**Kick-off: wheeled inspection robot **

A power and water utility wants a driverless robot to patrol its sites, read gauges, find hot spots and sample the air for gas. It will run and repair the fleet itself, with ordinary tools. We plan 150 a year.

**Route**
- 1.2 m/s on a clear way; climb 25° ramps and hold there with the power off.
- Pass a 500 mm gap and under pipes at 750 mm; turn round in an 850 mm aisle.
- Survive a kerb at full speed.
- 5 hours a charge.
- At most 45 kg, for two people to lift.

**Cameras**
- A zoom and a thermal camera, at least 500 mm above the floor.
- Any heading, from directly overhead to 45° down at either side; 60°/s round, 30°/s up and down.
- They keep their aim unpowered. Allow 0.3 kg more for each.

**People**
- Close to obstacles it may slow to 0.3 m/s. A touch at front or rear must then stop it, with no more than 500 N.

**Site**
- −20 to +60 °C, electrics sealed to IP67.

**Fixed interfaces**
- The customer's navigation lidar: 66 mm across, 63 mm high, 30 m reach.
- Its charging docks: two sprung plates, 80 mm apart, 198 mm above the floor, standing 40 mm out; 29.2 V, 10 A.

**Upkeep**
- One person changes the battery in five minutes, with the robot on its wheels.

**Money and making**
- Build cost €15,000, bought sensors included; all tooling together €40,000.
- We are a machining and sheet-metal shop with a forming table. Two fitters build the robots, so units must be tested on the bench before they meet.

## Design

The nose points to −x, and x = 0 lies midway between the bumpers.

**1. What ramp and kerb ask**
I budget 35 kg, but size for 40 kg, which the pieces are likelier to reach.
- A 25° ramp pulls 40 × 9.81 × sin 25° = 166 N, or 11.6 N m at 70 mm wheel radius.
- With the centre of mass estimated at x 25 and 212 mm up, the rear wheels carry (199 + 212 × tan 25°) / 356 = 84% nose-up, so each needs about 5 N m.
- A kerb at 1.2 m/s brings 29 J. Spent over some 7 mm, that is 4.1 kN at the axle, or 400 N m at the floor of the body 97 mm above.

**2. Turning in 850 mm**
Steered front wheels would turn the robot about a point on the rear axle's line. The front bumper is 502 mm from that line, so the circle exceeds 1,000 mm. Four fixed wheels that skid turn it about its middle, in 2 × √(324² + 178²) = 740 mm. The heavier tail may draw that point some 35 mm back, which makes it 800. The price is tyre wear and torque: about 6.4 N m at a rear wheel at a friction of 1, still to be tested.

**3. Motors in the wheels**
Inboard gearmotors, two in line, would have 98 mm each between the bracket legs. That is too short for motor, gearbox and brake. Hub motors need no room there and have no gears to service.
- Each gives 6.6 N m, 12 at the peak; 1.2 m/s is 164 rpm, or 113 W of its 115.
- A 7 N m power-off brake sits inside each stator. The rear pair alone holds 14 N m against 11.6.
- A 6003 bearing locates the wheel, and a 6805 floats on the axle. On the ramp a rear wheel carries about 150 N, little for either.
- The axle is stainless 303, fixed and hollow for the leads. Drum and cover are aluminium 6061.

**4. Seal the tub, not the shell**
The shell has openings for lidar, mast, lights and switches, and sealing each would cost more than one gasketed lid. So the electronics stand in a folded 5052 tub of 2.5 mm, whose floor takes their heat. Two 10 × 36 mm rails of 6061 on that floor join the two 8 mm axle brackets, so most of a kerb's moment runs from axle to axle and not into thin sheet.

**5. Battery out sideways**
25.6 V × 30 Ah = 768 Wh; 90% of it at 137 W lasts 5.0 h. The pack hangs in a box under the tub, 71 mm above the floor, which keeps the weight low. From the top it would need the shell off. Instead, two screws free its box, which slides 18 mm, drops 68 mm and leaves between the right wheels. Its plug mates blind.

**6. A head that holds still unpowered**
A 60 × 2 mm tube stands on the tub's lid and carries the neck and the head. The shell bears none of it.
- A belt drive would need a brake on each axis. A single-start worm with a lead angle of 3.8° locks by itself.
- A NEMA 17 stepper gives 0.55 × 60 × 0.27 = 8.9 N m at standstill, and about half at the pan's 600 rpm. Each axis is rated 4 N m.
- Tilt needs an estimated 0.6 N m for the pods, plus 2 × 0.3 × 9.81 × 0.07 = 0.4 N m for the reserve.
- Pan needs about 0.3 N m to start an estimated 7 kg, and 0.7 N m on a ramp if the weight lies 25 mm off the axis.
- The pan's two 6807 bearings are 11 mm apart. On the ramp, 7 kg acting 65 mm above them and 25 mm off the axis loads each with up to 7 × 9.81 × (65 × sin 25° + 25 × cos 25°) / 11 = 310 N.
- Tilt has a 6804 at each side, with a pod outside each, so the pods nearly balance.
- The pan gearbox stands turned by 8°. Square, its motor wall would reach 51 mm from the axis, and the housing is only 49.5 mm wide inside on each side.

**7. A soft touch**
A rigid bar would stop the robot within the edge's own rubber. Each bar therefore stands on a 4 × 20 mm leaf spring with rubber buffers. At 0.3 m/s, 40 kg brings 1.8 J. At an estimated 55 N/mm in the middle, the force is √(2 × 1.8 × 55,000) = 445 N. A safety edge on the bar trips a two-channel relay.

**8. Skins within the tooling money**
Injection moulds for a 600 mm shell would use up the tooling money by themselves. Shell, belly pan and pedestal are vacuum-formed ASA, which asks for draft (2.5° on the shell), round edges and routed openings.

**9. Leads that turn**
A slip ring in the pan spindle allows endless turning. Tilt's camera leads run in its hollow shaft, so pins stop it at 95° each way; the controller stops at 90°. Wheel leads are potted in the axles. The deck's sockets take coded plugs, so their leads can't be swapped.

**Making**
- Sheet 5052, laser-cut and bent: tub, battery box, axle brackets, bumper carriers. Seams at folded corners are sealed. The lid is cut flat from 5 mm of 6061.
- Turned: axles, drums, covers, sleeves, end plates. In drums, covers and end plates, the seats that must agree are cut in one set-up.
- Milled 6061: neck, worm brackets, head base, pod caps.
- Sand-cast A356: head housing, with 1° draft and milled seats.
- Extruded 6063: pod bodies, one section for both.
- Nylon powder: light strips, tail frame, badge, shell blocks. They need no tools.
- Worm wheels: phosphor bronze, hobbed in one axial pass, so without a throat. Worms: 42CrMo4, hardened and ground.
- Tyres: natural rubber, from a mould whose halves part at the crown.
- Gaskets: silicone sponge, squeezed by a third against metal stops.
- Bought: motors, brakes, encoders, steppers, bearings, seals, slip ring, battery, drivers, computer, relay, lidar, cameras, gas module, safety edges, switches and plugs.

**Assembly**
1. Weld and coat the tub; fit rails, brackets and electronics; close the lid with the lidar on it.
2. Bolt on mast and gas module, then belly pan and bumper carriers.
3. Build each wheel on its axle on the bench, and fit it by four M5 screws and one plug.
4. Lower the dressed shell over the mast; fit bumpers and tail panel, then pedestal and neck.
5. Build the head on the bench, plug its leads in at the rear hatch, test it, and set it in the neck.
6. Slide in the battery.

**Check against the brief**
- 500 mm gap: met, 430 mm. Pipes at 750 mm: met; a tilting pod reaches 593 + √(70² + 44²) = 676 mm. Aisle: not yet shown; about 800 mm of the 850 rests on an estimated turning point, so the turn is to be tested.
- Camera height: met; the lens is at 537 mm when 45° down. The middle of that view clears the flank at either side by about 9°, but straight ahead it meets the nose.
- Headings, head speeds and camera reserve: met by calculation; pan is endless, tilt reaches 90°, and each axis needs about 1 N m of its 4.
- Aim: not yet shown. The worm holds while friction exceeds tan 3.8° = 0.067; whether it creeps when shaken is to be tested.
- 45 kg: not yet shown. I estimate 40.6 kg as drawn, over my own budget. The larger pack, the scanner and all else still to be drawn must share the 4.4 kg left. To be weighed.
- Lifting by two: missed. The chassis needs grips, and where they can reach the tub past skins and bumpers has to be worked out.
- 1.2 m/s, ramp and brakes: met by calculation on dry ground. On a wet ramp the tyres need a friction of tan 25° = 0.47, which is to be tested. Turning torque is close to the rating at 40 kg; at 45 kg it would be 6.4 × 45 / 40 = 7.2 N m, over the rating but within the peak. With a front wheel lifted it is 10.4, or 11.7 at 45 kg, barely within the peak. It is to be tested.
- Kerb: missed at the pan bearings, to be tested elsewhere. I estimate 100 MPa in the rails and 85 in the tub's floor, which yields at 193. The axle, where cross hole and key seat weaken one section, has still to be worked out, also for a blow on one wheel. Watch the pan bearings: a stop within 7 mm is 103 m/s², and 7 kg × 103 × 65 / 11 = 4.3 kN on each. A 6807's static rating is about 4 kN, so the pan needs heavier bearings in a wider sleeve, and a worm bracket redrawn round it, for which the housing leaves little room; their sizes have to be worked out. The same stop puts 7 × 103 × 0.35 = 250 N m on the lid under the mast. Taken as a round plate of 164 mm radius with a stiff disc of 56 mm in its middle, the lid bears 2.5 × 250,000 / (164 × 5²) = 152 MPa, and 6061 yields at 240. In 4 mm of 5052 it would be 238 against 193. The weld at the mast's foot softens tube and sheet, so both must be worked out at their welded strength.
- 5 hours: missed with the scanner, which the robot needs. As drawn, a new battery in mild weather has 1% in hand on paper, to be tested. It falls short in hard frost, when the battery gives less and its heater draws on it, and in any weather once the battery ages or the scanner is fitted, since only 768 × 0.9 / 5 − 137 = 1.2 W is in hand. In frost the robot therefore leaves only once the dock's current has warmed the pack. The pack must also grow; a cold run has to show by how much, and each 10 Ah adds about 1.9 kg. Its box has room for at most 160 × 284 × 92 mm instead of 140 × 280 × 82, or some 39 Ah; a larger box must still pass between the wheels and under the keeper.
- Touch: missed at the corners, to be tested elsewhere. At 45 kg the force would rise to 445 × √(45 / 40) = 472 N, close to the 500 allowed. The motors' push until the relay cuts it must still be added; if that passes 500, the robot must creep slower. The edges are 356 mm long, so the corners rely on lidar and ultrasonic sensors. So does any stop from 1.2 m/s, which no bumper of this depth can give. Bar and edge must therefore reach round the corners, bent back to stay within the turning circle; how the leaf springs then take a touch there has to be worked out. A safety-rated scanner that also reads the wheels' speed must stop the robot, through the relay, if it exceeds 0.3 m/s in reverse, or ahead while the way is not clear. Few scanners are sealed to IP67 and rated to +60 °C, so one that is, its place in the nose and its price have to be found.
- IP67 and temperature: to be tested. At +60 °C the tub's air may reach 78 °C, more than many computers, routers and safety relays are rated for. All three are therefore specified for 85 °C, which may cost more; makers who offer that still have to be found. LiFePO4 cells are seldom cleared for charging at +60 °C, so the pack's maker must give its limit.
- Lidar: fits; its dowel holes must be checked against its maker's drawing. Roof and pedestal block its view astern, so the robot reverses at 0.3 m/s.
- Dock: met; the contacts are 80 mm apart at 198 mm. The bumper stands about 19 mm behind them, within the plates' 40.
- Battery change: missed, since one person can't yet lower the box safely. It takes two screws if the spare pack waits in a box of its own, six if not, robot standing; to be timed, and tried on rough ground. The keeper ends 7 mm below its screws, which leaves the box 2.7 mm to pass under it; at 9 mm it would be less than 1. Once unhooked, the 5.7 kg pack can fall on a hand, so a strap slung beneath must lower the box: only 71 − 68 = 3 mm is left under it for any support. How one person holds the strap's far end has to be worked out.
- Cost: not costed. Formed skins, powder-printed small parts, standard bearings and one drive design for both head axes serve it. Quotes must show whether a robot keeps to €15,000, and all moulds, patterns and dies to €40,000.
- Two fitters, 150 a year: not yet shown. Tub, wheels and head have their own plugs for bench tests; the build is to be timed.
- Gauges, hot spots and gas: both cameras and a pumped gas module are drawn; their readings are to be tested.
- Head drives: there is no slip clutch, so the head is no handle. A jammed head axis can bend the worm's bearing retainer, which must be stiffer, or the stepper's current cut on a stall.
- Repair with ordinary tools: not yet shown. To open the tub, head, neck, pedestal, tail panel and shell must come off first; the buyer must be asked whether that will do.

**Still to be drawn**
The model that follows has none of these changes yet.
- Its release waits for edges, scanner, grips, box strap, pan bearings, worm bracket, retainer and pack, for the sums on axle and mast foot, and until makers are found for a computer, router and safety relay that bear 85 °C.

design.py (build123d, millimetres) builds the pieces and their assembly, and ends with product, the parts list, where each made piece names the folder of its shop programs. Its other words: bodies: what moves as one, the first standing still; joins: how the copies of a body hold; joints: a tree, each at 0 in the pose drawn; stops: copies that meet at the end of a range; couples: gears, screws, belts and cables; rolls: how it runs on the floor; cables: drawn only; order: each copy with the way it comes from, and how far; show: about six seconds of the product at work; along: threaded on before the wire is fixed; yearly: how many are made in a year; spec: the ratings, loads, sizes and flows of such a product; drives: what moves each axis; tools: tool points with their payload. Part 1 of 5:

FILE: design.py
"""Four-wheeled inspection robot: hub motors, a sealed tub under a formed shell, and a worm-driven pan-tilt head with two camera pods."""

import math
from functools import cache
from typing import NamedTuple

from build123d import *


# The nose points to -x, and the robot's left is -y. A corner is (x, y) or (x, y, radius); a negative radius is a chamfer.

# ---------------------------------------------------------------- Axes
AXLE_X, AXLE_Z = (-174, 182), 70
PAN_X, HEAD_Z = 98, 514
TILT_X, TILT_Z = 90, 593
TOP_SPEED = 1200  # mm a second, on a clear way; in reverse, at the dock and within 500 mm of anything that lidar or sonars see it creeps at 300
GRIP = 0.02  # a pressed bearing's seat is so much smaller than its ring
WHEEL_GRIP = 0.03  # the same in the wheels, whose aluminium runs warm and turns under the load: the tight end of ISO 286 N7
CORD, GROOVE_DEPTH, GROOVE_W = 1.5, 1.15, 2.1  # O-rings, squeezed by 23%
SLIDE, LEAD_IN = 0.02, 0.5  # a sliding seat is so much smaller than its ring; the chamfer at a bore's mouth
DOWEL = (4, 8)  # ISO 2338
DOWEL_SLOT_W, DOWEL_SLOT_L = DOWEL[0] + 0.05, DOWEL[0] + 1  # in mast foot and lidar seat: one dowel locates in a reamed hole, the other clocks in this slot, its width held within 0.02
BOND = 0.1  # the glue line round stator and magnet ring: toughened epoxy with glass beads, which centre them

# ---------------------------------------------------------------- Shell
SHELL_WALL, SHELL_DRAFT, CREASE_R = 2.8, 2.5, 6
SKIRT_Z, SILL_Z = 119, 138
NOSE_X, TAIL_X, HALF_WIDTH = -297, 303, 215
PLAN = [(NOSE_X, 116, 60), (-251, 197, 25), (-100, HALF_WIDTH, 700), (120, HALF_WIDTH, 700), (279, 208, 12), (TAIL_X, 178, 12)]
ROOF_Y = (0, 110, 205, 240)
ROOF = [  # x, and the heights at ROOF_Y
    (-320, 217, 215, 188, 171), (-245, 258, 254, 220, 200), (-180, 285, 280, 246, 226), (-105, 312, 306, 275, 256), (-25, 335, 328, 297, 278),
    (60, 354, 346, 313, 293), (155, 366, 357, 323, 303), (230, 366, 357, 326, 307), (320, 357, 350, 324, 308)]
LIDAR_X, PLINTH_Z, PEDESTAL_Z = -213, 264, 322
PLINTH_X, PLINTH_R, PLINTH_DRAFT, PLINTH_EDGE_R = -232, 45, 10, 5
CHANNEL = [(-258, 35, 20), (20, 85, 500), (211, 85, 78)]
CHANNEL_FLOOR = [(-300, PLINTH_Z), (-168, PLINTH_Z, 30), (-22, PEDESTAL_Z, 150), (300, PEDESTAL_Z)]
CHANNEL_DRAFT, CHANNEL_RIM_R, CHANNEL_FLOOR_R = 4, 5.5, 3
MAST_OPENING = (132, 84, 10)
ARCH_Z, ARCH_TOP, ARCH_FOOT, ARCH_R = 151, 35, 69, 12
SILL_X = (-249, 279)
STRIP_LINE = [(-310, 167), (-245, 184, 300), (-100, 205, 1500), (64, 218)]  # middle of the light strip, on the flank
STRIP_H, STRIP_PROUD, STRIP_RIB, STRIP_SLANT, STRIP_END_Y = 27, 1.2, 4, 0.8, 116
SLOT_H, SLOT_R, LED_H = 20, 6.5, 10
GRILLE_Y, GRILLE_Z, GRILLE_PITCH, GRILLE_D = 72, 148, 8, 4
SONAR_D, SONAR_FACE_D, SONAR_Z = 22, 27, (138, 154)
BADGE_BASE = [(53, 183, 10), (71, 226)]
BADGE_FACE = [(47, 192, 8), (66, 225)]
BADGE_PROUD = (7, 2)  # at its foot and at its top
HATCH, HATCH_Z, HATCH_BOLTS, PANEL_SINK, PANEL_T, FRAME_T = (250, 80, 10), 285, (234, 52), 16, 2, 2.5
TAIL_Y = {"switch": 88, "socket": 44, "reset": 0, "release": -44, "inlet": -98}
BUTTON_HOLE = 22.3  # IEC 60947-5-1
TAIL_D = {"reset": BUTTON_HOLE, "switch": BUTTON_HOLE, "release": BUTTON_HOLE, "socket": 20, "inlet": 12}
STOP_PAD, STOP_PAD_R = (248, 70, 368), 26  # the stop button's level seat on the roof, behind the pedestal
DOCK_Y, DOCK_Z, DOCK_HOLE = 40, 198, 12
BLOCK_W, BLOCK_TOP, END_BLOCK_SCREW, SIDE_BLOCK_SCREW = 24, 162, 20, 32
END_BLOCK_Y, SIDE_BLOCK_X = 34, (-40, 85)

# ---------------------------------------------------------------- Belly pan
PAN_WALL, PAN_TOP, PAN_GAP, PAN_R, WELL_Y = 3.55, 122, 0.6, 7, 104
PAN_HULL = [(-340, 166), (-100, 194, 700), (120, 194, 700), (340, 184)]
LEG_OPENING = (84, 55, 113)  # length, and from y to y
EDGE_LEAD, EDGE_LEAD_D = (270, -88), 22  # at the tail; the lead's plug passes it
SILL_VENTS, SILL_VENT_Z, SILL_VENT_D = [(-90, 203), (85, 204), (266, 197)], 128, 11

# ---------------------------------------------------------------- Chassis
SHEET, BEND_R, CORNER_GAP = 2.5, 4, 0.3
RIM_T, GASKET_T, GASKET_GAP = 6, 3, 2
STOP_D, BUSH_D, WASHER_GAP = 8, 9, 0.8  # stop rings in gaskets, bushes in plastic walls, a gland's washer as squeezed
TUB_X, TUB_Y, TUB_Z, RIM_W = (-212, 232), 158, 167, 12
DECK_Z, LID_T = 235, 5
RIM_TOP = DECK_Z - LID_T - GASKET_GAP
FLOOR_Z = TUB_Z + SHEET
RAIL_Y, RAIL_T, RAIL_H, RAIL_END_H, RAIL_CHORD, RAIL_PITCH, RAIL_END = 80, 10, 36, 20, 7, 24, 7
BOX_L, BOX_W, BOX_Z = 176, 300, 71
BOX_SHEET, BOX_BEND_R, BOX_RIM_W, BOX_PLAY, BOX_SLIDE, BOX_LUG, DRAIN_D = 2, 2, 7, 0.5, 18, 10, 8
BOX_TOP = TUB_Z - BOX_PLAY
HANGER_D, HANGER_T, HANGER_NECK = 26, 5, 12
KEEPER_W, KEEPER_T, KEEPER_TOP, KEEPER_Z, KEEPER_PITCH = 60, 4, 195, 108, 24
BATTERY, BATTERY_FEET = (140, 280, 82), (100, 220)
BATTERY_PORT, BATTERY_PORT_D, BATTERY_SOCKET, BATTERY_NOSE = (12, 55), 20, (36, 30, 16), (28, 12, 9)
LEG_T, LEG_R, LEG_Y, LEG_W, LEG_END_R = 8, 12, 106, 72, 27
MOUNT_X, MOUNT_PITCH, PILLAR_Y, GLAND_Y = 178, 40, 42, 64
PILLAR_L = TUB_Z - LEG_T - PAN_TOP
BUMPER_X, BUMPER_Z, BUMPER_L, BUMPER_H, EDGE_T, BAR_T = 320, 95, 356, 22, 11, 10
EDGE_LIP, EDGE_GROOVE = (3, 9), (1.5, 5)  # the lips along the safety edge: thick, high; the groove beside each: wide, its floor
BAR_X, BAR_H = BUMPER_X - EDGE_T - BAR_T, BUMPER_H - 2
CARRIER_X, CARRIER_W, CARRIER_T, CARRIER_R, CARRIER_WINDOW = 241, 108, 5, 8, (62, 62, 10, 187)
LEAF_T, LEAF_R, LEAF_BENDS, LEAF_PITCH, LEAF_SEAT_L, LEAF_SEAT_PITCH = 4, 20, (30, 110), 32, 104, 86
BUFFER_D, BUFFER_H, BUFFER_STUD, BUFFER_Y, BUMPER_TRAVEL = 20, 15, 10, 136, 14
EDGE_PLUG_Y, EDGE_STUB = -28, (8, 16)  # the safety edge's own M8 connector, through the bar
MAST_D, MAST_WALL, MAST_BORE, MAST_FOOT, MAST_BOLTS, MAST_TOP = 60, 2, 44, (112, 6), 90, (124, 76, 8)
MAST_DRAIN_W, MAST_DRAIN_H = 6, 2
SEAT_D, SEAT_TOP, SEAT_BOLTS, LIDAR_BOLTS = 74, 272, 46, 28
LIDAR_LEAD, LIDAR_WAY, SEAT_PINS, SEAT_PIN_DEPTH, LIDAR_PINS = -20, 12, 65, 6, 40
LIDAR_D, LIDAR_H, LIDAR_SEAM, LIDAR_EYE = 66, 63, 33, 16
DECK_SOCKETS = {"left": (24, -52), "right": (24, 52), "dock": (215, -22), "stop": (215, 22)}
WALL_GLANDS = {  # in the tub's front (-1) or rear wall, at y; the lidar's is a socket
    "lidar": (-1, -40), "front edge": (-1, 110), "switch out": (1, 140), "switch in": (1, 116), "socket": (1, 92), "buttons": (1, 56), "rear edge": (1, -56), "gas": (1, -114)}
TUB_VENT, WALL_GLAND_Z = (1, -138), 198
ANTENNA_AT, GAS_AT = (-100, -70), (165, -105)

# ---------------------------------------------------------------- Electronics, on the tub's floor, which takes their heat
EAR, EAR_T, BAY_Y = 11, 2, 118
UNITS = {  # length, width, height, and where each stands: x, y, turn
    "Motor driver": ((90, 60, 30), [(-67, side * BAY_Y, 0) for side in (-1, 1)]),
    "Computer": ((110, 70, 36), [(-73, 0, 90)]),
    "Router": ((70, 52, 24), [(-159, 0, 0)]),
    "Inertial sensor": ((36, 36, 16), [(-186, BAY_Y, 90)]),
    "Fuse block": ((40, 62, 26), [(98, BAY_Y, 0)]),
    "Contactor": ((40, 40, 32), [(88, -BAY_Y, 0)]),
    "Brake converter": ((60, 50, 20), [(182, -BAY_Y, 0)]),
    "Safety relay": ((76, 36, 30), [(176, 0, 0)])}
SOCKET_Z, SOCKET_DEPTH = 15, 6
PLUGS = {"Signal plug": (10, 9, 14), "Power plug": (9, 16, 20), "Data plug": (14, 11, 28), "Motor plug": (22, 12, 25)}  # width, height, and how far each stands out
SIGNAL, POWER, DATA, MOTOR = PLUGS
SOCKETS = {  # the plug, the way that it faces on its unit, and its place along that face
    "Motor driver": {"front": (MOTOR, 180, 0), "supply": (POWER, 180, 21), "rear": (MOTOR, 0, 0), "safety": (SIGNAL, 0, 21), "bus": (SIGNAL, 0, -21)},
    "Computer": {"router": (DATA, 270, -40), "driver": (SIGNAL, 270, -18), "supply": (SIGNAL, 270, 2), "sensor": (SIGNAL, 270, 22), "battery": (SIGNAL, 270, 42)},
    "Router": {"computer": (DATA, 270, 24), "lidar": (DATA, 270, 2), "antenna": (SIGNAL, 270, -25), "mast": (DATA, 90, -24), "supply": (SIGNAL, 90, -2)},
    "Fuse block": {"plus": (POWER, 180, 23), "minus": (POWER, 180, 8), "board": (POWER, 180, -8), "converter": (POWER, 180, -23),
                   **{name: (POWER, 0, 11.5 * k) for k, name in enumerate(("contactor", "socket", "dock", "switch in", "switch out"), -2)}},
    "Contactor": {"left": (POWER, 180, 10), "right": (POWER, 180, -10), "supply": (POWER, 0, 10), "coil": (SIGNAL, 0, -10)},
    "Safety relay": {**{name: (SIGNAL, 270, 14 * k) for k, name in enumerate(("board", "left", "coil", "supply", "rear edge"), -2)},
                     **{name: (SIGNAL, 90, 14 * k) for k, name in enumerate(("buttons", "stop", "right", "front edge"), -2)}}}
GAS_CASE, GAS_CAP = (80, 60, 44), (30, 2, 9)
PCB_T = 1.6
POWER_BOARD, POWER_BOARD_AT, BOARD_MARGIN, POWER_POST = (120, 90), (78, 0), 5, 10
HEAD_BOARD, HEAD_BOARD_Z, HEAD_POST = (70, 88), 68, 10
POWER_PLUGS = {"mast": (28, -1.25), "left": (-46, -22), "right": (-46, 22), "supply": (-26, 37), "drives": (8, 38), "safety": (34, 38), "computer": (-24, -38), "router": (0, -38), "gas": (38, -38)}
HEAD_PLUGS = {"pan": (29, -4), "left pod": (29, 10), "right pod": (29, 25), "tilt": (14, 38), "tilt encoder": (-3, 38), "ring": (-29, -4), "pan encoder": (-29, 18)}

# ---------------------------------------------------------------- Wheel: z runs outward from the leg
TYRE_R, RIM_R, LIP_R, WHEEL_Z, CONE_Z = 70, 58, 60, (8, 68), 80
WELL_R, WELL_Z = 55, 24  # the rim's well, which the tyre fills
WHEEL_BEARING, WHEEL_BEARING_Z = (17, 35, 10), 60  # 6003 C3, which locates the wheel
COVER_BEARING, COVER_BEARING_Z, SHOULDER_Z = (25, 37, 7), 14, 22.5  # 6805 C3, which floats on the axle
WHEEL_SEAL, WHEEL_VENT_R = (25, 35, 5), 38  # DIN 3760 AS
AXLE_BOLTS, COVER_BOLTS, BRAKE_BOLTS, SENSOR_BOLTS = 36, 110, 46, 50  # circles
MAGNET_RING, STATOR = (94, 104, 17, 59), (68, 93, 18, 58)  # bore, outside, from z, to z
MOTOR_PIN, RING_PIN_IN, STATOR_PIN_IN = (3, 8), 2.2, 1.5  # ISO 2338; how far they stand in the notches of ring and stator
BEARING_PLATE, BRAKE_SPRING, ARMATURE, AIR_GAP = (31, 56, 58.5, 60), (39, 53, 58, 58.5), (36, 62, 54, 58), 0.3
WEB_TOP, BRAKE_SHIM = 35, (50, 63, 0.5)  # DIN 988
BRAKE = (24, 63, WEB_TOP + BRAKE_SHIM[2], ARMATURE[2] - AIR_GAP)
DRUM_POCKETS, COVER_POCKET = [(53, 96, 60, 64.5), (53, 87, 64.5, 71), (53, 78, 71, 75.5)], (54, 96, 12, 15)
WEB_Z, LEAD_Z, CAP_Z, CAP_D = 30, 26.5, 76, 25
AXLE_KEY, AXLE_KEY_Z = (5, 12), 23  # DIN 6885

# ---------------------------------------------------------------- Pedestal and neck
PEDESTAL_WALL, PEDESTAL_KNEE, NECK_Z = 3, 392, 476
PEDESTAL_DRAFT = 3
PEDESTAL_FOOT = [(-112, 44, 26), (-8, 82, 120), (107, 74, 64)]
PEDESTAL_TOP = [(-80, 44, 26), (-3, 68, 120), (88, 60, 52)]
NECK, NECK_FLANGE, NECK_BOLTS, NECK_PIN_Z = (88, 92, 29), (124, 6), (106, 52), 18
NECK_POCKETS, NECK_POCKET = (50, 54), (32, 25)

# ---------------------------------------------------------------- Head: x from the pan axis, z from its underside
HEAD_FRONT, HEAD_BACK, HEAD_HALF, HEAD_H, BASE_T = -66, 111, 56, 146, 5
HEAD_DRAFT = 1
HEAD_R, HEAD_SHOULDER, HEAD_TOP_HALF, HEAD_SLOPE = 5, 114, 51, (55, 130)
HEAD_WALL, HEAD_SIDE_WALL, HEAD_CORNER, HEAD_BOLT_IN = 5, 6.5, 11, 7
SEAL_T, SEAL_GAP = 1.5, 1  # flat gaskets of head and pods
HOOD_Z = BASE_T + SEAL_GAP
SPINDLE_D, SPINDLE_FOOT_Z, SLIP_RING_BOLTS, SLIP_STEM = 38, -33, 29.5, 8
PAN_BEARING, PAN_BEARING_Z, PAN_SEAL = (35, 47, 7), (6, 17), (38, 50, 5)  # 6807
SLEEVE_D, PAN_DRIVE_Z, PAN_DRIVE_TURN, PAN_BOLTS = 54, 10, 8, 66
TILT_BEARING, TILT_BEARING_Y, TILT_SEAL, TILT_SPRING_H = (20, 32, 7), 47, (20, 30, 5), 1.2  # 6804 C3, DIN 3760 AS
TILT_SPRING = (20.2, 23.8, 0.5, 1.6)  # bore, outside, strip, free height: 55 N as fitted
TILT_STOP, STOP_R, SHAFT_PIN, STOP_PIN = 95, 20.5, (6, 18), (5, 12)  # degrees each way; pins to ISO 2338
SPOT_Y, PLATE_D, PLATE_Y, PLATE_BORE, PLATE_BOLTS = 52.5, 70, 62, 52, 61
TILT_DRIVE_Y, TILT_EYE, TILT_SPIGOT, TILT_BOLTS, SPACER_D, SPACER_IN = 44, 36, 2, 43, 26, 2
SHAFT_D, SHAFT_BORE, SHAFT_END, WINDOW_Y = 20, 11, 84, -16
HEAD_KEY = (4, 10)  # DIN 6885, two sizes under the usual for these hollow shafts
BACK_SKIM, HEAD_OPENING, HEAD_HATCH, HEAD_HATCH_T, HATCH_STOP_D = 1.5, (76, 94, 6), (98, 114, 5), 3, 6

# ---------------------------------------------------------------- Worm drive of pan and tilt: z along the wheel's axis, x along the worm
MODULE, WHEEL_TEETH, WORM_D, CENTRES, BACKLASH, PRESSURE_ANGLE = 0.8, 60, 12, 30, 0.08, 14.5  # module and angle are the hob's, square to the teeth
LEAD_ANGLE = math.degrees(math.asin(MODULE / WORM_D))
LEAD = math.pi * MODULE / math.cos(math.radians(LEAD_ANGLE))
WORM_Z, WORM_HALF, GEAR_Z, FOOT_T = 24, 10, (14, 20, 28), 5
WORM_BEARING, HUB_BEARING = (8, 22, 7), (12, 18, 4)  # 608, which takes the thrust, and 6701
BEARING_WALL, MOTOR_WALL, RETAINER_PITCH = (-33, -24), (28, 36), 29
NEMA_SIDE, NEMA_BOLTS, NEMA_PILOT, NEMA_BOSS, NEMA_SHAFT, NEMA_SHAFT_L, STEPPER_L = 42, 31, 22, 2, 5, 24, 48  # NEMA 17
WORM_SCREW_X, FORK_PITCH = 23, 16
ENCODER_R, ENCODER_TURN, ENCODER_SPREAD, ENCODER_Z = 30.5, 175, 15, 31
ENCODER_RING, GEAR_TOP = (34, 45, GEAR_Z[2], GEAR_Z[2] + 2), GEAR_Z[2] + 1.5  # the code ring, and the top of its spigot on the wheel

# ---------------------------------------------------------------- Pods: x from the tilt axis
POD, POD_R, POD_Y, POD_FRONT = 88, 7, 114, -70
POD_WALL, POD_PORT, PORT_R, POD_BODY_L, FRONT_CAP_T, REAR_CAP_T, CAP_EDGE_R = 3.5, 37, 6.5, 108, 12, 11, 3
POD_BODY_X = POD_FRONT + FRONT_CAP_T + SEAL_GAP
LENS_Z, LENS_D, LAMP_Y, LAMP_Z, LAMP_D, GLASS_T = -9, 41, 21, 25, 20, 3
HUB_D, HUB_T, POD_BORE, HUB_BOLTS = 44, 13, SHAFT_D + 0.1, 34
HUB_LIP_D, HUB_SET_Z, SET_POCKET = 14, 5, (4.5, 1.5)  # the lip that stops on the shaft's end, the set screws' place, and the pocket for one in the shaft
POD_STOP, POD_STOP_IN, REAR_POCKET = (7, 5), 1, (78, 8)  # a hollow dowel, how deep it stands in a cap, and the rear cap's pocket
SLED_T, SLED_W, SLED_L, SLED_BOLTS, CAMERA_HALF, CAMERA_BOLTS = 2, 60, 74, 52, 21, (30, 62)


# ================================================================ Drawing aids
def cos(angle):
    return math.cos(math.radians(angle))


def sin(angle):
    return math.sin(math.radians(angle))


def tan(angle):
    return math.tan(math.radians(angle))


def circle_of(d, count, start=0):
    return [(d / 2 * cos(start + 360 * k / count), d / 2 * sin(start + 360 * k / count)) for k in range(count)]


def corners_of(length, width, x=0, y=0):
    return [(x + i * length / 2, y + j * width / 2) for i, j in ((-1, -1), (1, -1), (1, 1), (-1, 1))]


def row(start, end, count):
    return [start + (end - start) * k / (count - 1) for k in range(count)]


def both_sides(half):
    """The corners of an outline that is symmetric about x, from those of its +y half."""
    return [(x, -y, *r) for x, y, *r in half] + half[::-1]


def upright(half):
    """The corners of an outline that is symmetric about its second axis."""
    return half + [(-x, y, *r) for x, y, *r in half[::-1]]


def outline(corners):
    """A sketch from its corners, each sharp, rounded or chamfered."""
    turn = sum(a[0] * b[1] - a[1] * b[0] for a, b in zip(corners, corners[1:] + corners[:1]))
    with BuildSketch(mode=Mode.PRIVATE) as sketch:
        Polygon(*[c[:2] for c in corners[::1 if turn > 0 else -1]], align=None)
        for x, y, *size in corners:
            if size and size[0]:
                (fillet if size[0] > 0 else chamfer)(sketch.vertices().sort_by_distance((x, y, 0))[0], abs(size[0]))
    return sketch.sketch


def inset(corners, by, keep_radii=False):
    """The corners of a counter-clockwise outline, moved inward."""
    moved = []
    for before, corner, after in zip(corners[-1:] + corners[:-1], corners, corners[1:] + corners[:1]):
        a, b, c = (Vector(*p[:2]) for p in (before, corner, after))
        u, v = (b - a).normalized(), (c - b).normalized()
        point = b + Vector(0, 0, 1).cross(u + v) * (by / (1 + u.dot(v)))
        radius = corner[2] if len(corner) > 2 else 0
        moved.append((point.X, point.Y, radius and radius - (not keep_radii) * by * math.copysign(1, u.cross(v).Z)))
    return moved


def bent(path, t, r):
    """The section of a bent sheet, from the counter-clockwise path of its outer face."""
    ends = [(Vector(*b) - Vector(*a)).normalized() for a, b in (path[:2], path[-2:])]
    first, last = (Vector(*p) + Vector(0, 0, t).cross(way) for p, way in zip((path[0], path[-1]), ends))
    inner = [(x, y, r) for x, y, _ in inset(path, t)[1:-1]]
    return outline([path[0], *[(*p, r + t) for p in path[1:-1]], path[-1], (last.X, last.Y), *inner[::-1], (first.X, first.Y)])


def half_section(corners):
    """A turned piece's (radius, z) section, ready to revolve about z."""
    return Plane.XZ * outline(corners)


def facing(origin, normal, x_dir=None):
    return Plane(origin, x_dir or ((0, 1, 0) if abs(normal[0]) > 0.99 else (1, 0, 0)), normal)


def top(z):
    return Plane.XY.offset(z)


def on(plane, points, flip=False):
    """Places on a plane, their z along its normal or, flipped, against it."""
    return [plane.location * Pos(*p) * Rot(180 * flip, 0, 0) for p in points]


ON_AXIS = (Align.CENTER, Align.CENTER, Align.MIN)
PITCH = {2.5: 0.45, 3: 0.5, 4: 0.7, 5: 0.8, 6: 1, 8: 1.25, 12: 1.5, 16: 1.5}
CLEARANCE = {2.5: 2.9, 3: 3.4, 4: 4.5, 5: 5.5, 6: 6.6}
CLINCH_HOLE = {3: 4.2, 5: 7.1, 6: 8.7}


class Drilling(NamedTuple):
    """A hole that enters against the z of its place."""
    at: Location
    d: float
    depth: float
    blind: bool = False
    pitch: float = 0
    sink: float = 0
    counterbore: tuple = ()
    reamed: bool = False

    @property
    def core(self):
        return round(round((self.d - self.pitch) * 20) / 20, 2)

    @property
    def drilled(self):
        return self.depth + 3 * self.pitch * self.blind


def plain(places, d, depth, **more):
    return [Drilling(at, d, depth, **more) for at in places]


def tapped(places, d, depth, blind=False):
    return plain(places, d, depth, blind=blind, pitch=PITCH[d])


def passing(places, d, depth, **more):
    return plain(places, CLEARANCE[d], depth, **more)


def countersunk(places, d, depth):
    return passing(places, d, depth, sink=2.24 * d)  # ISO 10642


def pin_seats(places, d, depth, tight=True, blind=False):
    """Reamed for a dowel pin, which is pressed in or slides."""
    return plain(places, d - GRIP if tight else d + SLIDE, depth, blind=blind, reamed=True)


def slot_floor(point, depth):
    """The floor of a dowel's slot in a piece's underside; its x runs through the piece's axis, and so through the other dowel."""
    return facing((*point, depth), (0, 0, -1), (*point, 0))


def lead_in(at, d, size=LEAD_IN):
    return [Drilling(at, d, size + 0.1, sink=d + 2 * size)]


@cache
def drill_shape(d, depth, blind, core, drilled, sink, counterbore):
    mouth = [(d / 2, 0)]
    if sink:
        mouth = [(sink / 2, 0), (d / 2, (d - sink) / 2)]
    if counterbore:
        mouth = [(counterbore[0] / 2, 0), (counterbore[0] / 2, -counterbore[1]), (d / 2, -counterbore[1])]
    pilot = [(core / 2, -depth), (core / 2, -drilled)] if drilled > depth else []
    with BuildPart(mode=Mode.PRIVATE) as cutter:
        revolve(half_section([(0, 0), *mouth, (d / 2, -depth), *pilot, (0, -drilled - blind * core / 2 / tan(70))]), Axis.Z)
    return cutter.part


def drill(holes):
    add([h.at * drill_shape(h.d, h.depth, h.blind, h.core, h.drilled, h.sink, h.counterbore) for h in holes], mode=Mode.SUBTRACT)


def threads(holes):
    return [{"male": False, "d": h.d, "pitch": h.pitch, "from": list(h.at.position), "to": list((h.at * Pos(0, 0, -h.depth)).position)} for h in holes if h.pitch]


def slab(corners, plane, depth):
    """A prism, to be added, cut or kept by its caller."""
    with BuildPart(mode=Mode.PRIVATE) as prism:
        extrude(plane * outline(corners), depth, dir=plane.z_dir)
    return prism.part


def creases(part):
    """The edges at which two faces meet at an angle."""
    normals = {}
    for face in part.faces():
        for edge in face.edges():
            normals.setdefault(edge, []).append(face.normal_at(edge @ 0.5))
    return [edge for edge, pair in normals.items() if len(pair) == 2 and pair[0].get_angle(pair[1]) > 3]


def box_corners(length, width, r=0, x=0, y=0):
    return [(*c, r) for c in corners_of(length, width, x, y)]


def ring(bore, outside, z0, z1, edge=0):
    return [(bore / 2, z0, -edge * bool(bore)), (outside / 2, z0, -edge), (outside / 2, z1, -edge), (bore / 2, z1, -edge * bool(bore))]


def key_seat(key, d, at):
    """The pocket for a parallel key in a shaft along z; "at" is the key's place."""
    with BuildPart(mode=Mode.PRIVATE) as seat:
        with BuildSketch(Plane(at)):
            SlotOverall(key[1], key[0])
        extrude(amount=d / 2)
    return seat.part


def key_at(key, d, z, turn=0):
    """The place of a key that lies 0.6 of its height deep in a shaft along z."""
    return Rot(0, 0, turn) * Plane((d / 2 - 0.6 * key[0], 0, z), (0, 0, 1), (1, 0, 0)).location


def keyway_to(key, d):
    return d / 2 + 0.4 * key[0] + 0.3


def keyway(key, d, z0, z1):
    return slab(box_corners(keyway_to(key, d), key[0], x=keyway_to(key, d) / 2), top(z0), z1 - z0)


# ================================================================ Shell, belly pan and pedestal
def plan_at(z, inward=0):
    return inset(inset(both_sides(PLAN), (z - SKIRT_Z) * tan(SHELL_DRAFT), keep_radii=True), inward)


def on_wall(k, share, z, inward=0):
    """The plane of the wall that leaves corner k of the plan; its z points outward and its y up."""
    corners = plan_at(z, inward)
    a, b = (Vector(*corners[i % len(corners)][:2], z) for i in (k, k + 1))
    along = (b - a).normalized()
    return Plane(a + (b - a) * share, along, along.cross(Vector(0, 0, 1)) * cos(SHELL_DRAFT) + Vector(0, 0, sin(SHELL_DRAFT)))


NOSE_WALL, TAIL_WALL, SONAR_WALLS = 11, 5, ((0, 0.55), (10, 0.45), (4, 0.5), (6, 0.5))
# The left flank is routed while the shell lies on its right one.
FLANK = Pos(0, -HALF_WIDTH, SKIRT_Z) * Rot(SHELL_DRAFT, 0, 0) * Pos(0, 0, -SKIRT_Z) * Plane.XZ.location
SLOT_DEPTH = HALF_WIDTH - STRIP_END_Y - 3
SPEAKER_AT = on(on_wall(NOSE_WALL, 0.5, GRILLE_Z), [(GRILLE_Y, 0), (-GRILLE_Y, 0)])
SONAR_AT = [on_wall(k, share, SONAR_Z[k in (4, 6)]).location for k, share in SONAR_WALLS]
HATCH_PLANE = on_wall(TAIL_WALL, 0.5, HATCH_Z)
TAIL_AT = {name: HATCH_PLANE.location * Pos(y, 0, -PANEL_SINK) for name, y in TAIL_Y.items()}
DOCK_AT = on(on_wall(TAIL_WALL, 0.5, DOCK_Z), [(-DOCK_Y, 0), (DOCK_Y, 0)])
GRILLE = [(GRILLE_PITCH * (i + j / 2), GRILLE_PITCH * j * sin(60)) for j in range(-2, 3) for i in range(-2, 3) if abs(i + j) < 3]
SHELL_HOLES = [
    *plain([at * Pos(*p, 0.2) for at in SPEAKER_AT for p in GRILLE], GRILLE_D, SHELL_WALL + 1),
    *plain([at * Pos(0, 0, 0.2) for at in SONAR_AT], SONAR_D, SHELL_WALL + 1),
    *plain([at * Pos(0, 0, 0.2) for at in DOCK_AT], DOCK_HOLE, SHELL_WALL + 1)]


def arch(x, z):
    """Corners of the wheel arch at x, from the height z."""
    foot = ARCH_FOOT + (ARCH_TOP - ARCH_FOOT) * (z - SKIRT_Z) / (ARCH_Z - SKIRT_Z)
    return [(x - foot, z, ARCH_R), (x - ARCH_TOP, ARCH_Z, ARCH_R), (x + ARCH_TOP, ARCH_Z, ARCH_R), (x + foot, z, ARCH_R)]


SILL_TRIM = [(SILL_X[0] - 20, SILL_Z - 30), (SILL_X[0], SILL_Z, ARCH_R), *arch(AXLE_X[0], SILL_Z), *arch(AXLE_X[1], SILL_Z), (SILL_X[1], SILL_Z, ARCH_R), (SILL_X[1] + 22, SILL_Z - 30)]
SILL_DEPTH = 60


def band(height, short=0, end_r=0):
    """Corners of a band along the light strip, with its slanted rear end."""
    *line, (x, z) = STRIP_LINE
    slope = (z - line[-1][1]) / (x - line[-1][0])
    edges = []
    for half in (-height / 2, height / 2):
        run = STRIP_SLANT * half - short
        edges.append([*[(p[0], p[1] + half, *p[2:]) for p in line], (x + run, z + half + slope * run, end_r)])
    return edges[0] + edges[1][::-1]


SLOT = band(SLOT_H, 5, SLOT_R)


@cache
def walls(inward=0, below=0):
    with BuildPart(mode=Mode.PRIVATE) as body:
        loft([top(z) * outline(plan_at(z, inward)) for z in (SKIRT_Z - below, 400)], ruled=True)
    return body.part


def under_roof(inward):
    sections = []
    for k, (x, *heights) in enumerate(ROOF):
        before, after = ROOF[max(k - 1, 0)], ROOF[min(k + 1, len(ROOF) - 1)]
        rise = (after[1] - before[1]) / (after[0] - before[0])
        half = [(y, z - inward * math.hypot(1, rise, y / 480)) for y, z in zip(ROOF_Y, heights)]
        points = [(-y, z) for y, z in half[:0:-1]] + half
        crown = Edge.make_spline([Vector(x, y, z) for y, z in points], parameters=[y for y, _ in points])
        sides = [crown @ 1, Vector(x, ROOF_Y[-1], 0), Vector(x, -ROOF_Y[-1], 0), crown @ 0]
        sections.append(Wire([crown, *(Edge.make_line(a, b) for a, b in zip(sides, sides[1:]))]))
    return Solid.make_loft(sections)


@cache
def skin(inward=0, below=0):
    """The shell as a solid body: its outside, or with "inward" the room in it."""
    low, roof = 230, 1.06 * inward  # the sheet meets the tool's top first, and stays thickest there
    channel = [inset(both_sides(CHANNEL), -roof - (z - PLINTH_Z) * tan(CHANNEL_DRAFT)) for z in (low, 400)]
    floor = inset([*CHANNEL_FLOOR, (300, 420), (-300, 420)], -inward)
    with BuildPart(mode=Mode.PRIVATE) as trough:
        loft([top(z) * outline(inset(corners, -0.3)) for z, corners in zip((low, 400), channel)], ruled=True)
        add(slab(floor, Plane.XZ.offset(-150), 300), mode=Mode.INTERSECT)
        fillet([e for e in creases(trough.part) if e.center().Z < 399], CHANNEL_FLOOR_R + inward)
    with BuildPart(mode=Mode.PRIVATE) as filling:
        extrude(top(low - 5) * outline(inset(channel[1], -2)), 150)
        add(trough.part, mode=Mode.SUBTRACT)
        add(under_roof(roof + CHANNEL_RIM_R), mode=Mode.INTERSECT)
    with BuildPart(mode=Mode.PRIVATE) as body:
        add(walls(inward, below))
        add(under_roof(roof), mode=Mode.INTERSECT)
        fillet([e for e in body.edges() if e.bounding_box().min.Z > SILL_Z], CREASE_R - inward)
        loft([top(z) * outline(corners) for z, corners in zip((low, 400), channel)], ruled=True, mode=Mode.SUBTRACT)
        fillet(max(body.faces(), key=lambda f: f.area * (f.center().Z > low)).inner_wires()[0].edges(), CHANNEL_RIM_R - roof)
        add(filling.part)
        for (x, y, z), r, foot in (((PLINTH_X, 0, PLINTH_Z), PLINTH_R, low), (STOP_PAD, STOP_PAD_R, STOP_PAD[2] - 20)):
            rim = r - roof * tan(45 - PLINTH_DRAFT / 2)
            add(Pos(x, y) * revolve(half_section([(0, foot), (rim + (z - inward - foot) * tan(PLINTH_DRAFT), foot), (rim, z - inward, PLINTH_EDGE_R - roof), (0, z - inward)]), Axis.Z, mode=Mode.PRIVATE))
    return body.part


LIDAR_OPENING = SEAT_D + 2


@cache
def make_shell():
    with BuildPart(mode=Mode.PRIVATE) as left_cuts:
        add(slab(SILL_TRIM, Plane(FLANK).offset(5), -SILL_DEPTH - 5))
        add(slab(SLOT, Plane(FLANK).offset(5), -SLOT_DEPTH - 5))
    with BuildPart() as shell:
        add(skin())
        add(skin(SHELL_WALL, 10), mode=Mode.SUBTRACT)
        add([left_cuts.part, left_cuts.part.mirror(Plane.XZ)], mode=Mode.SUBTRACT)
        add(slab(box_corners(*MAST_OPENING, x=PAN_X), top(PEDESTAL_Z - 10), 15), mode=Mode.SUBTRACT)
        with Locations((LIDAR_X, 0, PLINTH_Z)):
            Cylinder(LIDAR_OPENING / 2, 30, mode=Mode.SUBTRACT)
        add(slab(box_corners(*HATCH), HATCH_PLANE.offset(1), -SHELL_WALL - 2), mode=Mode.SUBTRACT)
        drill(SHELL_HOLES + plain([Pos(STOP_PAD)], BUTTON_HOLE, SHELL_WALL + 1))
    return shell.part


HATCH_SCREWS, LEDGE_Z = corners_of(*HATCH_BOLTS), -PANEL_SINK - PANEL_T


@cache
def make_tail_frame():
    """Bonded behind the shell's service opening, it sinks the switches so far that none stands beyond the skirt"""
    opening = box_corners(*HATCH)
    with BuildPart() as frame:
        extrude(top(-SHELL_WALL) * outline(inset(opening, -10)), -FRAME_T)
        extrude(top(-SHELL_WALL) * outline(inset(opening, -FRAME_T)), LEDGE_Z - FRAME_T + SHELL_WALL)
        with Locations(on(top(LEDGE_Z - 8), HATCH_SCREWS)):
            Cylinder(5.5, 8, align=ON_AXIS)
        extrude(outline(opening), LEDGE_Z, mode=Mode.SUBTRACT)
        extrude(outline(box_corners(HATCH[0] - 30, HATCH[1] - 8, 6)), LEDGE_Z - 10, mode=Mode.SUBTRACT)
        drill(plain(on(top(LEDGE_Z), HATCH_SCREWS), 5, 8))
    return frame.part


@cache
def make_tail_panel():
    """Carries the switches; four screws let it be drawn out on its leads, to reach the gas cells and the plugs of dock and stop button"""
    with BuildPart() as panel:
        extrude(outline(inset(box_corners(*HATCH), 1)), PANEL_T)
        drill(passing(on(top(PANEL_T), HATCH_SCREWS), 4, PANEL_T) + [Drilling(Pos(y, 0, PANEL_T), TAIL_D[name], PANEL_T) for name, y in TAIL_Y.items()])
    return panel.part


def wall_band(corners, depth, outer, inner):
    """What a band on the left flank takes out of a layer of the wall."""
    with BuildPart(mode=Mode.PRIVATE) as layer:
        add(slab(corners, Plane(FLANK).offset(5), -depth - 5))
        add(walls(outer), mode=Mode.INTERSECT)
        add(walls(inner), mode=Mode.SUBTRACT)
    return layer.part


@cache
def make_left_light_strip():
    """A translucent lens that laps over the slot, with a rib that fills it."""
    end_z = (FLANK * Pos(NOSE_X, STRIP_LINE[0][1] + 4, -SLOT_DEPTH)).position.Z
    with BuildPart(mode=Mode.PRIVATE) as round_end:
        with BuildSketch(Plane.YZ):
            with Locations((-STRIP_END_Y, end_z)):
                Circle(STRIP_H / 2 + 1)
                Rectangle(200, 200, align=(Align.MAX, Align.CENTER))
        extrude(amount=BUMPER_X, both=True)
    with BuildPart() as strip:
        add(wall_band(band(STRIP_H), SLOT_DEPTH + 20, -STRIP_PROUD, 0))
        add(round_end.part, mode=Mode.INTERSECT)
        add(wall_band(band(SLOT_H - 1.6, 6.5, SLOT_R), SLOT_DEPTH - 1, -STRIP_PROUD / 2, STRIP_RIB))
    return strip.part


@cache
def make_right_light_strip():
    with BuildPart() as strip:
        add(make_left_light_strip().mirror(Plane.XZ))
    return strip.part


@cache
def led_tape(side):
    tape = wall_band(band(LED_H, 14), SLOT_DEPTH - 4, STRIP_RIB, STRIP_RIB + 2)
    return tape if side < 0 else tape.mirror(Plane.XZ)


BADGE_AT = on_wall(NOSE_WALL, 0.5, BADGE_BASE[0][1]).location


@cache
def make_badge_panel():
    foot = BADGE_BASE[0][1]
    lean = math.degrees(math.atan((BADGE_PROUD[1] - BADGE_PROUD[0]) / (BADGE_FACE[1][1] - BADGE_FACE[0][1])))
    face = Plane(Pos(0, BADGE_FACE[0][1] - foot, BADGE_PROUD[0]) * Rot(lean, 0, 0))
    with BuildPart() as badge:
        loft([outline(upright([(y, z - foot, *r) for y, z, *r in BADGE_BASE])),
              face * outline(upright([(y, z - BADGE_FACE[0][1], *r) for y, z, *r in BADGE_FACE]))], ruled=True)
    return badge.part


def block_place(k, along):
    wall = on_wall(k, 0.5, PAN_TOP, SHELL_WALL)
    return Plane(wall.origin + wall.x_dir * (along - wall.origin.dot(wall.x_dir)), -Vector(wall.z_dir.X, wall.z_dir.Y), (0, 0, 1)).location


END_BLOCK_AT = [block_place(k, y) for k in (NOSE_WALL, TAIL_WALL) for y in (-END_BLOCK_Y, END_BLOCK_Y)]
SIDE_BLOCK_AT = [block_place(k, way * x) for k, way in ((2, 1), (8, -1)) for x in SIDE_BLOCK_X]
SHELL_SCREWS = [tuple((at * Pos(reach, 0)).position)[:2] for places, reach in ((END_BLOCK_AT, END_BLOCK_SCREW), (SIDE_BLOCK_AT, SIDE_BLOCK_SCREW)) for at in places]


def shell_block(screw, clear):
    """Bonded to the shell's wall; it stands on the belly pan and takes a brass insert"""
    high, lean = BLOCK_TOP - PAN_TOP, tan(SHELL_DRAFT)
    with BuildPart(mode=Mode.PRIVATE) as block:
        section = [(clear + 1, 0), (screw + 8, 0), (screw + 8, 18, 6), (high * lean + 4, high), (high * lean, high), (clear * lean, clear)]
        add(slab(section, Plane.XZ.offset(-BLOCK_W / 2), BLOCK_W))
        drill(plain(on(top(0), [(screw, 0)], flip=True), 6, 13))
    return block.part


@cache
def make_end_block():
    return shell_block(END_BLOCK_SCREW, 1)


@cache
def make_side_block():
    return shell_block(SIDE_BLOCK_SCREW, SILL_Z - PAN_TOP + 6)


PILLARS = [(x + dx, y) for x in (-MOUNT_X, MOUNT_X) for dx, y in corners_of(MOUNT_PITCH, 2 * PILLAR_Y)]
PAN_Z = PAN_TOP - PAN_WALL
PAN_OUTLINE = plan_at(ARCH_Z + PAN_WALL, SHELL_WALL + PAN_GAP)
HANGER_X = (BOX_L + HANGER_D) / 2 + 2 * BOX_PLAY
LUG_X = HANGER_X - HANGER_NECK / 2 - BOX_PLAY
BOX_OPENING_Y = (-BOX_W / 2 - BOX_SLIDE - 1, TUB_Y + KEEPER_T + 2)
PAN_OPENINGS = [box_corners(2 * LUG_X + 3, BOX_OPENING_Y[1] - BOX_OPENING_Y[0], 6.5, y=sum(BOX_OPENING_Y) / 2),
                *[box_corners(LEG_OPENING[0], LEG_OPENING[2] - LEG_OPENING[1], 6.5, x, side * sum(LEG_OPENING[1:]) / 2) for x in AXLE_X for side in (-1, 1)]]
EDGE_LEADS = [(side * EDGE_LEAD[0], side * EDGE_LEAD[1]) for side in (-1, 1)]
SILL_VENT_AT = [facing((x, side * y, SILL_VENT_Z), (0, side, -1)).offset(2).location for x, y in SILL_VENTS for side in (-1, 1)]
PAN_HOLES = [*plain(on(top(PAN_TOP), PILLARS), BUSH_D + 0.5, PAN_WALL), *passing(on(top(PAN_TOP), SHELL_SCREWS), 5, PAN_WALL), *plain(on(top(PAN_TOP), EDGE_LEADS), EDGE_LEAD_D, PAN_WALL),
             *plain(SILL_VENT_AT, SILL_VENT_D, PAN_WALL + 4)]


@cache
def belly(inward=0):
    """The room above the belly pan's underside, or with "inward" above its inside: tucked in along the sills, with four wheel wells."""
    with BuildPart(mode=Mode.PRIVATE) as well:
        thinning = inward / 20  # the sheet is drawn thinnest over the wheels
        profile = inset(upright([(ARCH_FOOT + 20, SKIRT_Z - 19), (ARCH_TOP + thinning, ARCH_Z - thinning, ARCH_R)]), -inward)
        add(slab(profile, Plane.XZ.offset(WELL_Y - 40), 200))
        add(slab(inset([(-300, 80), (-WELL_Y + 22, 80), (-WELL_Y + 2, ARCH_Z + 20), (-300, ARCH_Z + 20)], -inward), Plane.YZ.offset(-150), 300), mode=Mode.INTERSECT)
        fillet([e for e in well.edges() if e.center().Y > -WELL_Y - 10 and e.center().Z > SKIRT_Z - 10], ARCH_R / 2 + inward)
    with BuildPart(mode=Mode.PRIVATE) as body:
        loft([top(z) * outline(inset(both_sides(PAN_HULL), PAN_Z - z + inward * math.sqrt(2))) for z in (PAN_Z + inward, ARCH_Z + 14 + inward)], ruled=True)
        add([Pos(x, 0) * Rot(0, 0, turn) * well.part for x in AXLE_X for turn in (0, 180)], mode=Mode.SUBTRACT)
        fillet([e for e in creases(body.part) if e.center().Z < ARCH_Z + 10 and abs(e.center().X) < TAIL_X], PAN_R - inward)
    return body.part


@cache
def make_belly_pan():
    with BuildPart() as pan:
        add(belly())
        add(belly(PAN_WALL), mode=Mode.SUBTRACT)
        add(slab(PAN_OUTLINE, top(PAN_Z - 1), ARCH_Z + 10 - PAN_Z), mode=Mode.INTERSECT)
        add([slab(corners, top(PAN_Z - 1), 60) for corners in PAN_OPENINGS], mode=Mode.SUBTRACT)
        drill(PAN_HOLES)
    return pan.part

PEDESTAL_HOLES = plain(on(top(0), corners_of(*NECK_BOLTS)), BUSH_D + 0.5, PEDESTAL_WALL) + plain([Pos()], MAST_BORE, PEDESTAL_WALL)


def pedestal_body(inward=0, below=0):
    foot, knee = PEDESTAL_Z + 1 - NECK_Z, PEDESTAL_KNEE - NECK_Z
    flare = (knee - foot) / 2 * tan(PEDESTAL_DRAFT)
    levels = ((foot - below, PEDESTAL_FOOT, -flare - below * tan(PEDESTAL_DRAFT)), (knee, PEDESTAL_FOOT, flare), (0, PEDESTAL_TOP, 0))
    with BuildPart(mode=Mode.PRIVATE) as body:
        loft([top(z) * outline(inset(both_sides(half), inward + more)) for z, half, more in levels], ruled=True)
        add(slab(box_corners(300, 300), top(-inward), 10), mode=Mode.SUBTRACT)
        fillet(body.faces().sort_by(Axis.Z)[-1].edges(), CREASE_R - inward)
    return body.part


@cache
def make_pedestal():
    """Lies on the mast's top plate, under the neck, a millimetre clear of the roof."""
    with BuildPart() as pedestal:
        add(pedestal_body())
        add(pedestal_body(PEDESTAL_WALL), mode=Mode.SUBTRACT)
        drill(PEDESTAL_HOLES)
    return pedestal.part


# ================================================================ Chassis
TUB_L, TUB_MID = TUB_X[1] - TUB_X[0], sum(TUB_X) / 2
LID_SCREWS = [*[(x, side * (TUB_Y + RIM_W / 2)) for side in (-1, 1) for x in row(TUB_X[0] + 6, TUB_X[1] - 6, 7)],
              *[(x, y) for x in (TUB_X[0] - RIM_W / 2, TUB_X[1] + RIM_W / 2) for y in (-112, -46, 46, 112)]]
HANGERS = corners_of(2 * HANGER_X, 2 * RAIL_Y)
LEG_SCREWS = [(x + k * RAIL_PITCH, side * RAIL_Y) for x in AXLE_X for k in (-1, 0, 1) for side in (-1, 1)]
FLOOR_GLANDS = [(x, side * GLAND_Y) for x in AXLE_X for side in (-1, 1)]
*WALL_GLAND_AT, TUB_VENT_AT = [facing((TUB_X[end > 0], y, WALL_GLAND_Z), (end, 0, 0)).location for end, y in (*WALL_GLANDS.values(), TUB_VENT)]
TUB_AT = Pos(TUB_MID, 0, TUB_Z)


def open_box(length, width, height, t=SHEET, r=BEND_R):
    """A tray folded from one sheet; sealant closes the gaps at its corners."""
    bend = r + t
    with BuildPart(mode=Mode.PRIVATE) as tray:
        for plane, span, across in ((Plane.XZ, length, width), (Plane.YZ, width, length)):
            extrude(plane * bent([(-span / 2, height), (-span / 2, 0), (span / 2, 0), (span / 2, height)], t, r), across / 2 - bend - 1, both=True)
            for side in (-1, 1):
                wall = box_corners(t, height - bend - 1, x=side * (span - t) / 2, y=(height + bend + 1) / 2)
                extrude(plane * outline(wall), across / 2 - t - CORNER_GAP, both=True)
    return tray.part


def tub_holes(points):
    return on(top(SHEET), [(x - TUB_MID, y) for x, y in points])


def ears_of(size):
    return [(side * (size[0] + EAR) / 2, 0) for side in (-1, 1)]


def board_holes(size, x=0, y=0):
    return corners_of(size[0] - 2 * BOARD_MARGIN, size[1] - 2 * BOARD_MARGIN, x, y)


UNIT_AT = {name: [Pos(x, y, FLOOR_Z) * Rot(0, 0, turn) for x, y, turn in places] for name, (_, places) in UNITS.items()}
UNIT_STUDS = [tuple((at * Pos(*ear)).position)[:2] for name, (size, _) in UNITS.items() for at in UNIT_AT[name] for ear in ears_of(size)]
POWER_POSTS = board_holes(POWER_BOARD[::-1], *POWER_BOARD_AT)
TUB_HOLES = [*plain(tub_holes(UNIT_STUDS), 3, SHEET), *plain(tub_holes(POWER_POSTS), CLINCH_HOLE[3], SHEET), *passing(tub_holes(PILLARS), 6, SHEET), *passing(tub_holes(LEG_SCREWS + HANGERS), 5, SHEET)]


@cache
def make_tub():
    with BuildPart() as tub:
        add(open_box(TUB_L, 2 * TUB_Y, RIM_TOP - RIM_T - TUB_Z))
        drill(plain(tub_holes(FLOOR_GLANDS) + [TUB_AT.inverse() * at for at in (*WALL_GLAND_AT, TUB_VENT_AT)], 12.3, SHEET))
        drill(plain(tub_holes([BATTERY_PORT]), BATTERY_PORT_D + 0.3, SHEET) + TUB_HOLES)
    return tub.part


RAIL_SCREW_X = sorted({x for x, _ in LEG_SCREWS + HANGERS})
RAIL_HOLES = tapped([facing((x, 0, RAIL_T / 2), (0, -1, 0)).location for x in RAIL_SCREW_X], 5, 13, blind=True)


# A kerb at top speed puts 400 N m on a yoke: 100 MPa in the rails, 85 in the floor, which yields at 193, and 2.7 kN on the outer screws.
@cache
def make_chassis_rail():
    """Two stand on the tub's floor, bedded in adhesive sealant, and both yokes are screwed to them: a kerb's moment goes from axle to axle, not into the sheet"""
    front, rear = RAIL_SCREW_X[0] - RAIL_END, RAIL_SCREW_X[-1] + RAIL_END
    posts = [AXLE_X[0] + RAIL_PITCH, *row(-HANGER_X, HANGER_X, 4), AXLE_X[1] - RAIL_PITCH]
    with BuildPart() as rail:
        with BuildSketch():
            add(outline([(front, 0), (rear, 0), (rear, RAIL_END_H, 4), (posts[-1], RAIL_H, 30), (posts[0], RAIL_H, 30), (front, RAIL_END_H, 4)]))
            for a, b in zip(posts, posts[1:]):
                with Locations(((a + b) / 2, RAIL_H / 2)):
                    SlotOverall(b - a - RAIL_T - 2, RAIL_H - 2 * RAIL_CHORD, mode=Mode.SUBTRACT)
        extrude(amount=RAIL_T)
        drill(RAIL_HOLES)
    return rail.part


def tub_frame():
    with BuildSketch(mode=Mode.PRIVATE) as frame:
        with Locations((TUB_MID, 0)):
            RectangleRounded(TUB_L + 2 * RIM_W, 2 * TUB_Y + 2 * RIM_W, RIM_W)
            RectangleRounded(TUB_L - 2 * SHEET, 2 * TUB_Y - 2 * SHEET, SHEET, mode=Mode.SUBTRACT)
    return frame.sketch


TUB_RIM_HOLES = tapped(on(top(RIM_T), LID_SCREWS), 4, RIM_T)


@cache
def make_tub_rim():
    with BuildPart() as rim:
        extrude(tub_frame(), RIM_T)
        drill(TUB_RIM_HOLES)
    return rim.part


@cache
def make_lid_gasket():
    with BuildPart() as gasket:
        extrude(tub_frame(), GASKET_T)
        drill(plain(on(top(GASKET_T), LID_SCREWS), STOP_D, GASKET_T))
    return gasket.part


GAS_SCREWS = [(GAS_AT[0] + x, GAS_AT[1] + y) for x, y in ears_of(GAS_CASE)]
DECK_PORTS, LIDAR_PORT = [(PAN_X, 0), *DECK_SOCKETS.values()], (LIDAR_X + LIDAR_LEAD, 0)
MAST_SCREWS = corners_of(MAST_BOLTS, MAST_BOLTS, PAN_X)
SEAT_SCREWS = corners_of(SEAT_BOLTS, SEAT_BOLTS, LIDAR_X)
MAST_DOWELS, SEAT_DOWELS, LIDAR_DOWELS = circle_of(MAST_BOLTS, 2), circle_of(SEAT_PINS, 2, 90), circle_of(LIDAR_PINS, 2, 90)
LID_DOWELS = [(PAN_X + x, y) for x, y in MAST_DOWELS] + [(LIDAR_X + x, y) for x, y in SEAT_DOWELS]
LID_HOLES = [*tapped(on(top(LID_T), DECK_PORTS), 16, LID_T), *tapped(on(top(LID_T), [ANTENNA_AT]), 12, LID_T), *tapped(on(top(LID_T), GAS_SCREWS), 3, LID_T),
             *plain(on(top(LID_T), MAST_SCREWS), CLINCH_HOLE[6], LID_T), *pin_seats(on(top(LID_T), LID_DOWELS), DOWEL[0], LID_T)]


# A kerb at top speed puts 250 N m on it by the mast: 152 MPa, and 6061-T6 yields at 240.
@cache
def make_deck_lid():
    """Closes the tub and carries mast, lidar and gas module; the lidar's lead drops through its tongue, outside the tub"""
    front, back, side, tongue = TUB_X[0] - RIM_W, TUB_X[1] + RIM_W, TUB_Y + RIM_W, SEAT_D / 2 + 1
    with BuildPart() as lid:
        extrude(outline(both_sides([(LIDAR_X - tongue, tongue, 20), (front, tongue, 5), (front, side, RIM_W), (back, side, RIM_W)])), LID_T)
        drill(passing(on(top(LID_T), LID_SCREWS + SEAT_SCREWS), 4, LID_T) + plain(on(top(LID_T), [LIDAR_PORT]), LIDAR_WAY, LID_T) + LID_HOLES)
    return lid.part


BOX_FLOOR_Z = BOX_Z + BOX_SHEET
KEEPER_SCREWS = circle_of(KEEPER_PITCH, 2)


def right_side(y, z=KEEPER_Z):
    """A plane that faces right, with its y up."""
    return Plane((0, y, z), (-1, 0, 0), (0, 1, 0))


BOX_HOLES = plain(on(right_side(BOX_W / 2, KEEPER_Z - BOX_Z), KEEPER_SCREWS), CLINCH_HOLE[5], BOX_SHEET)
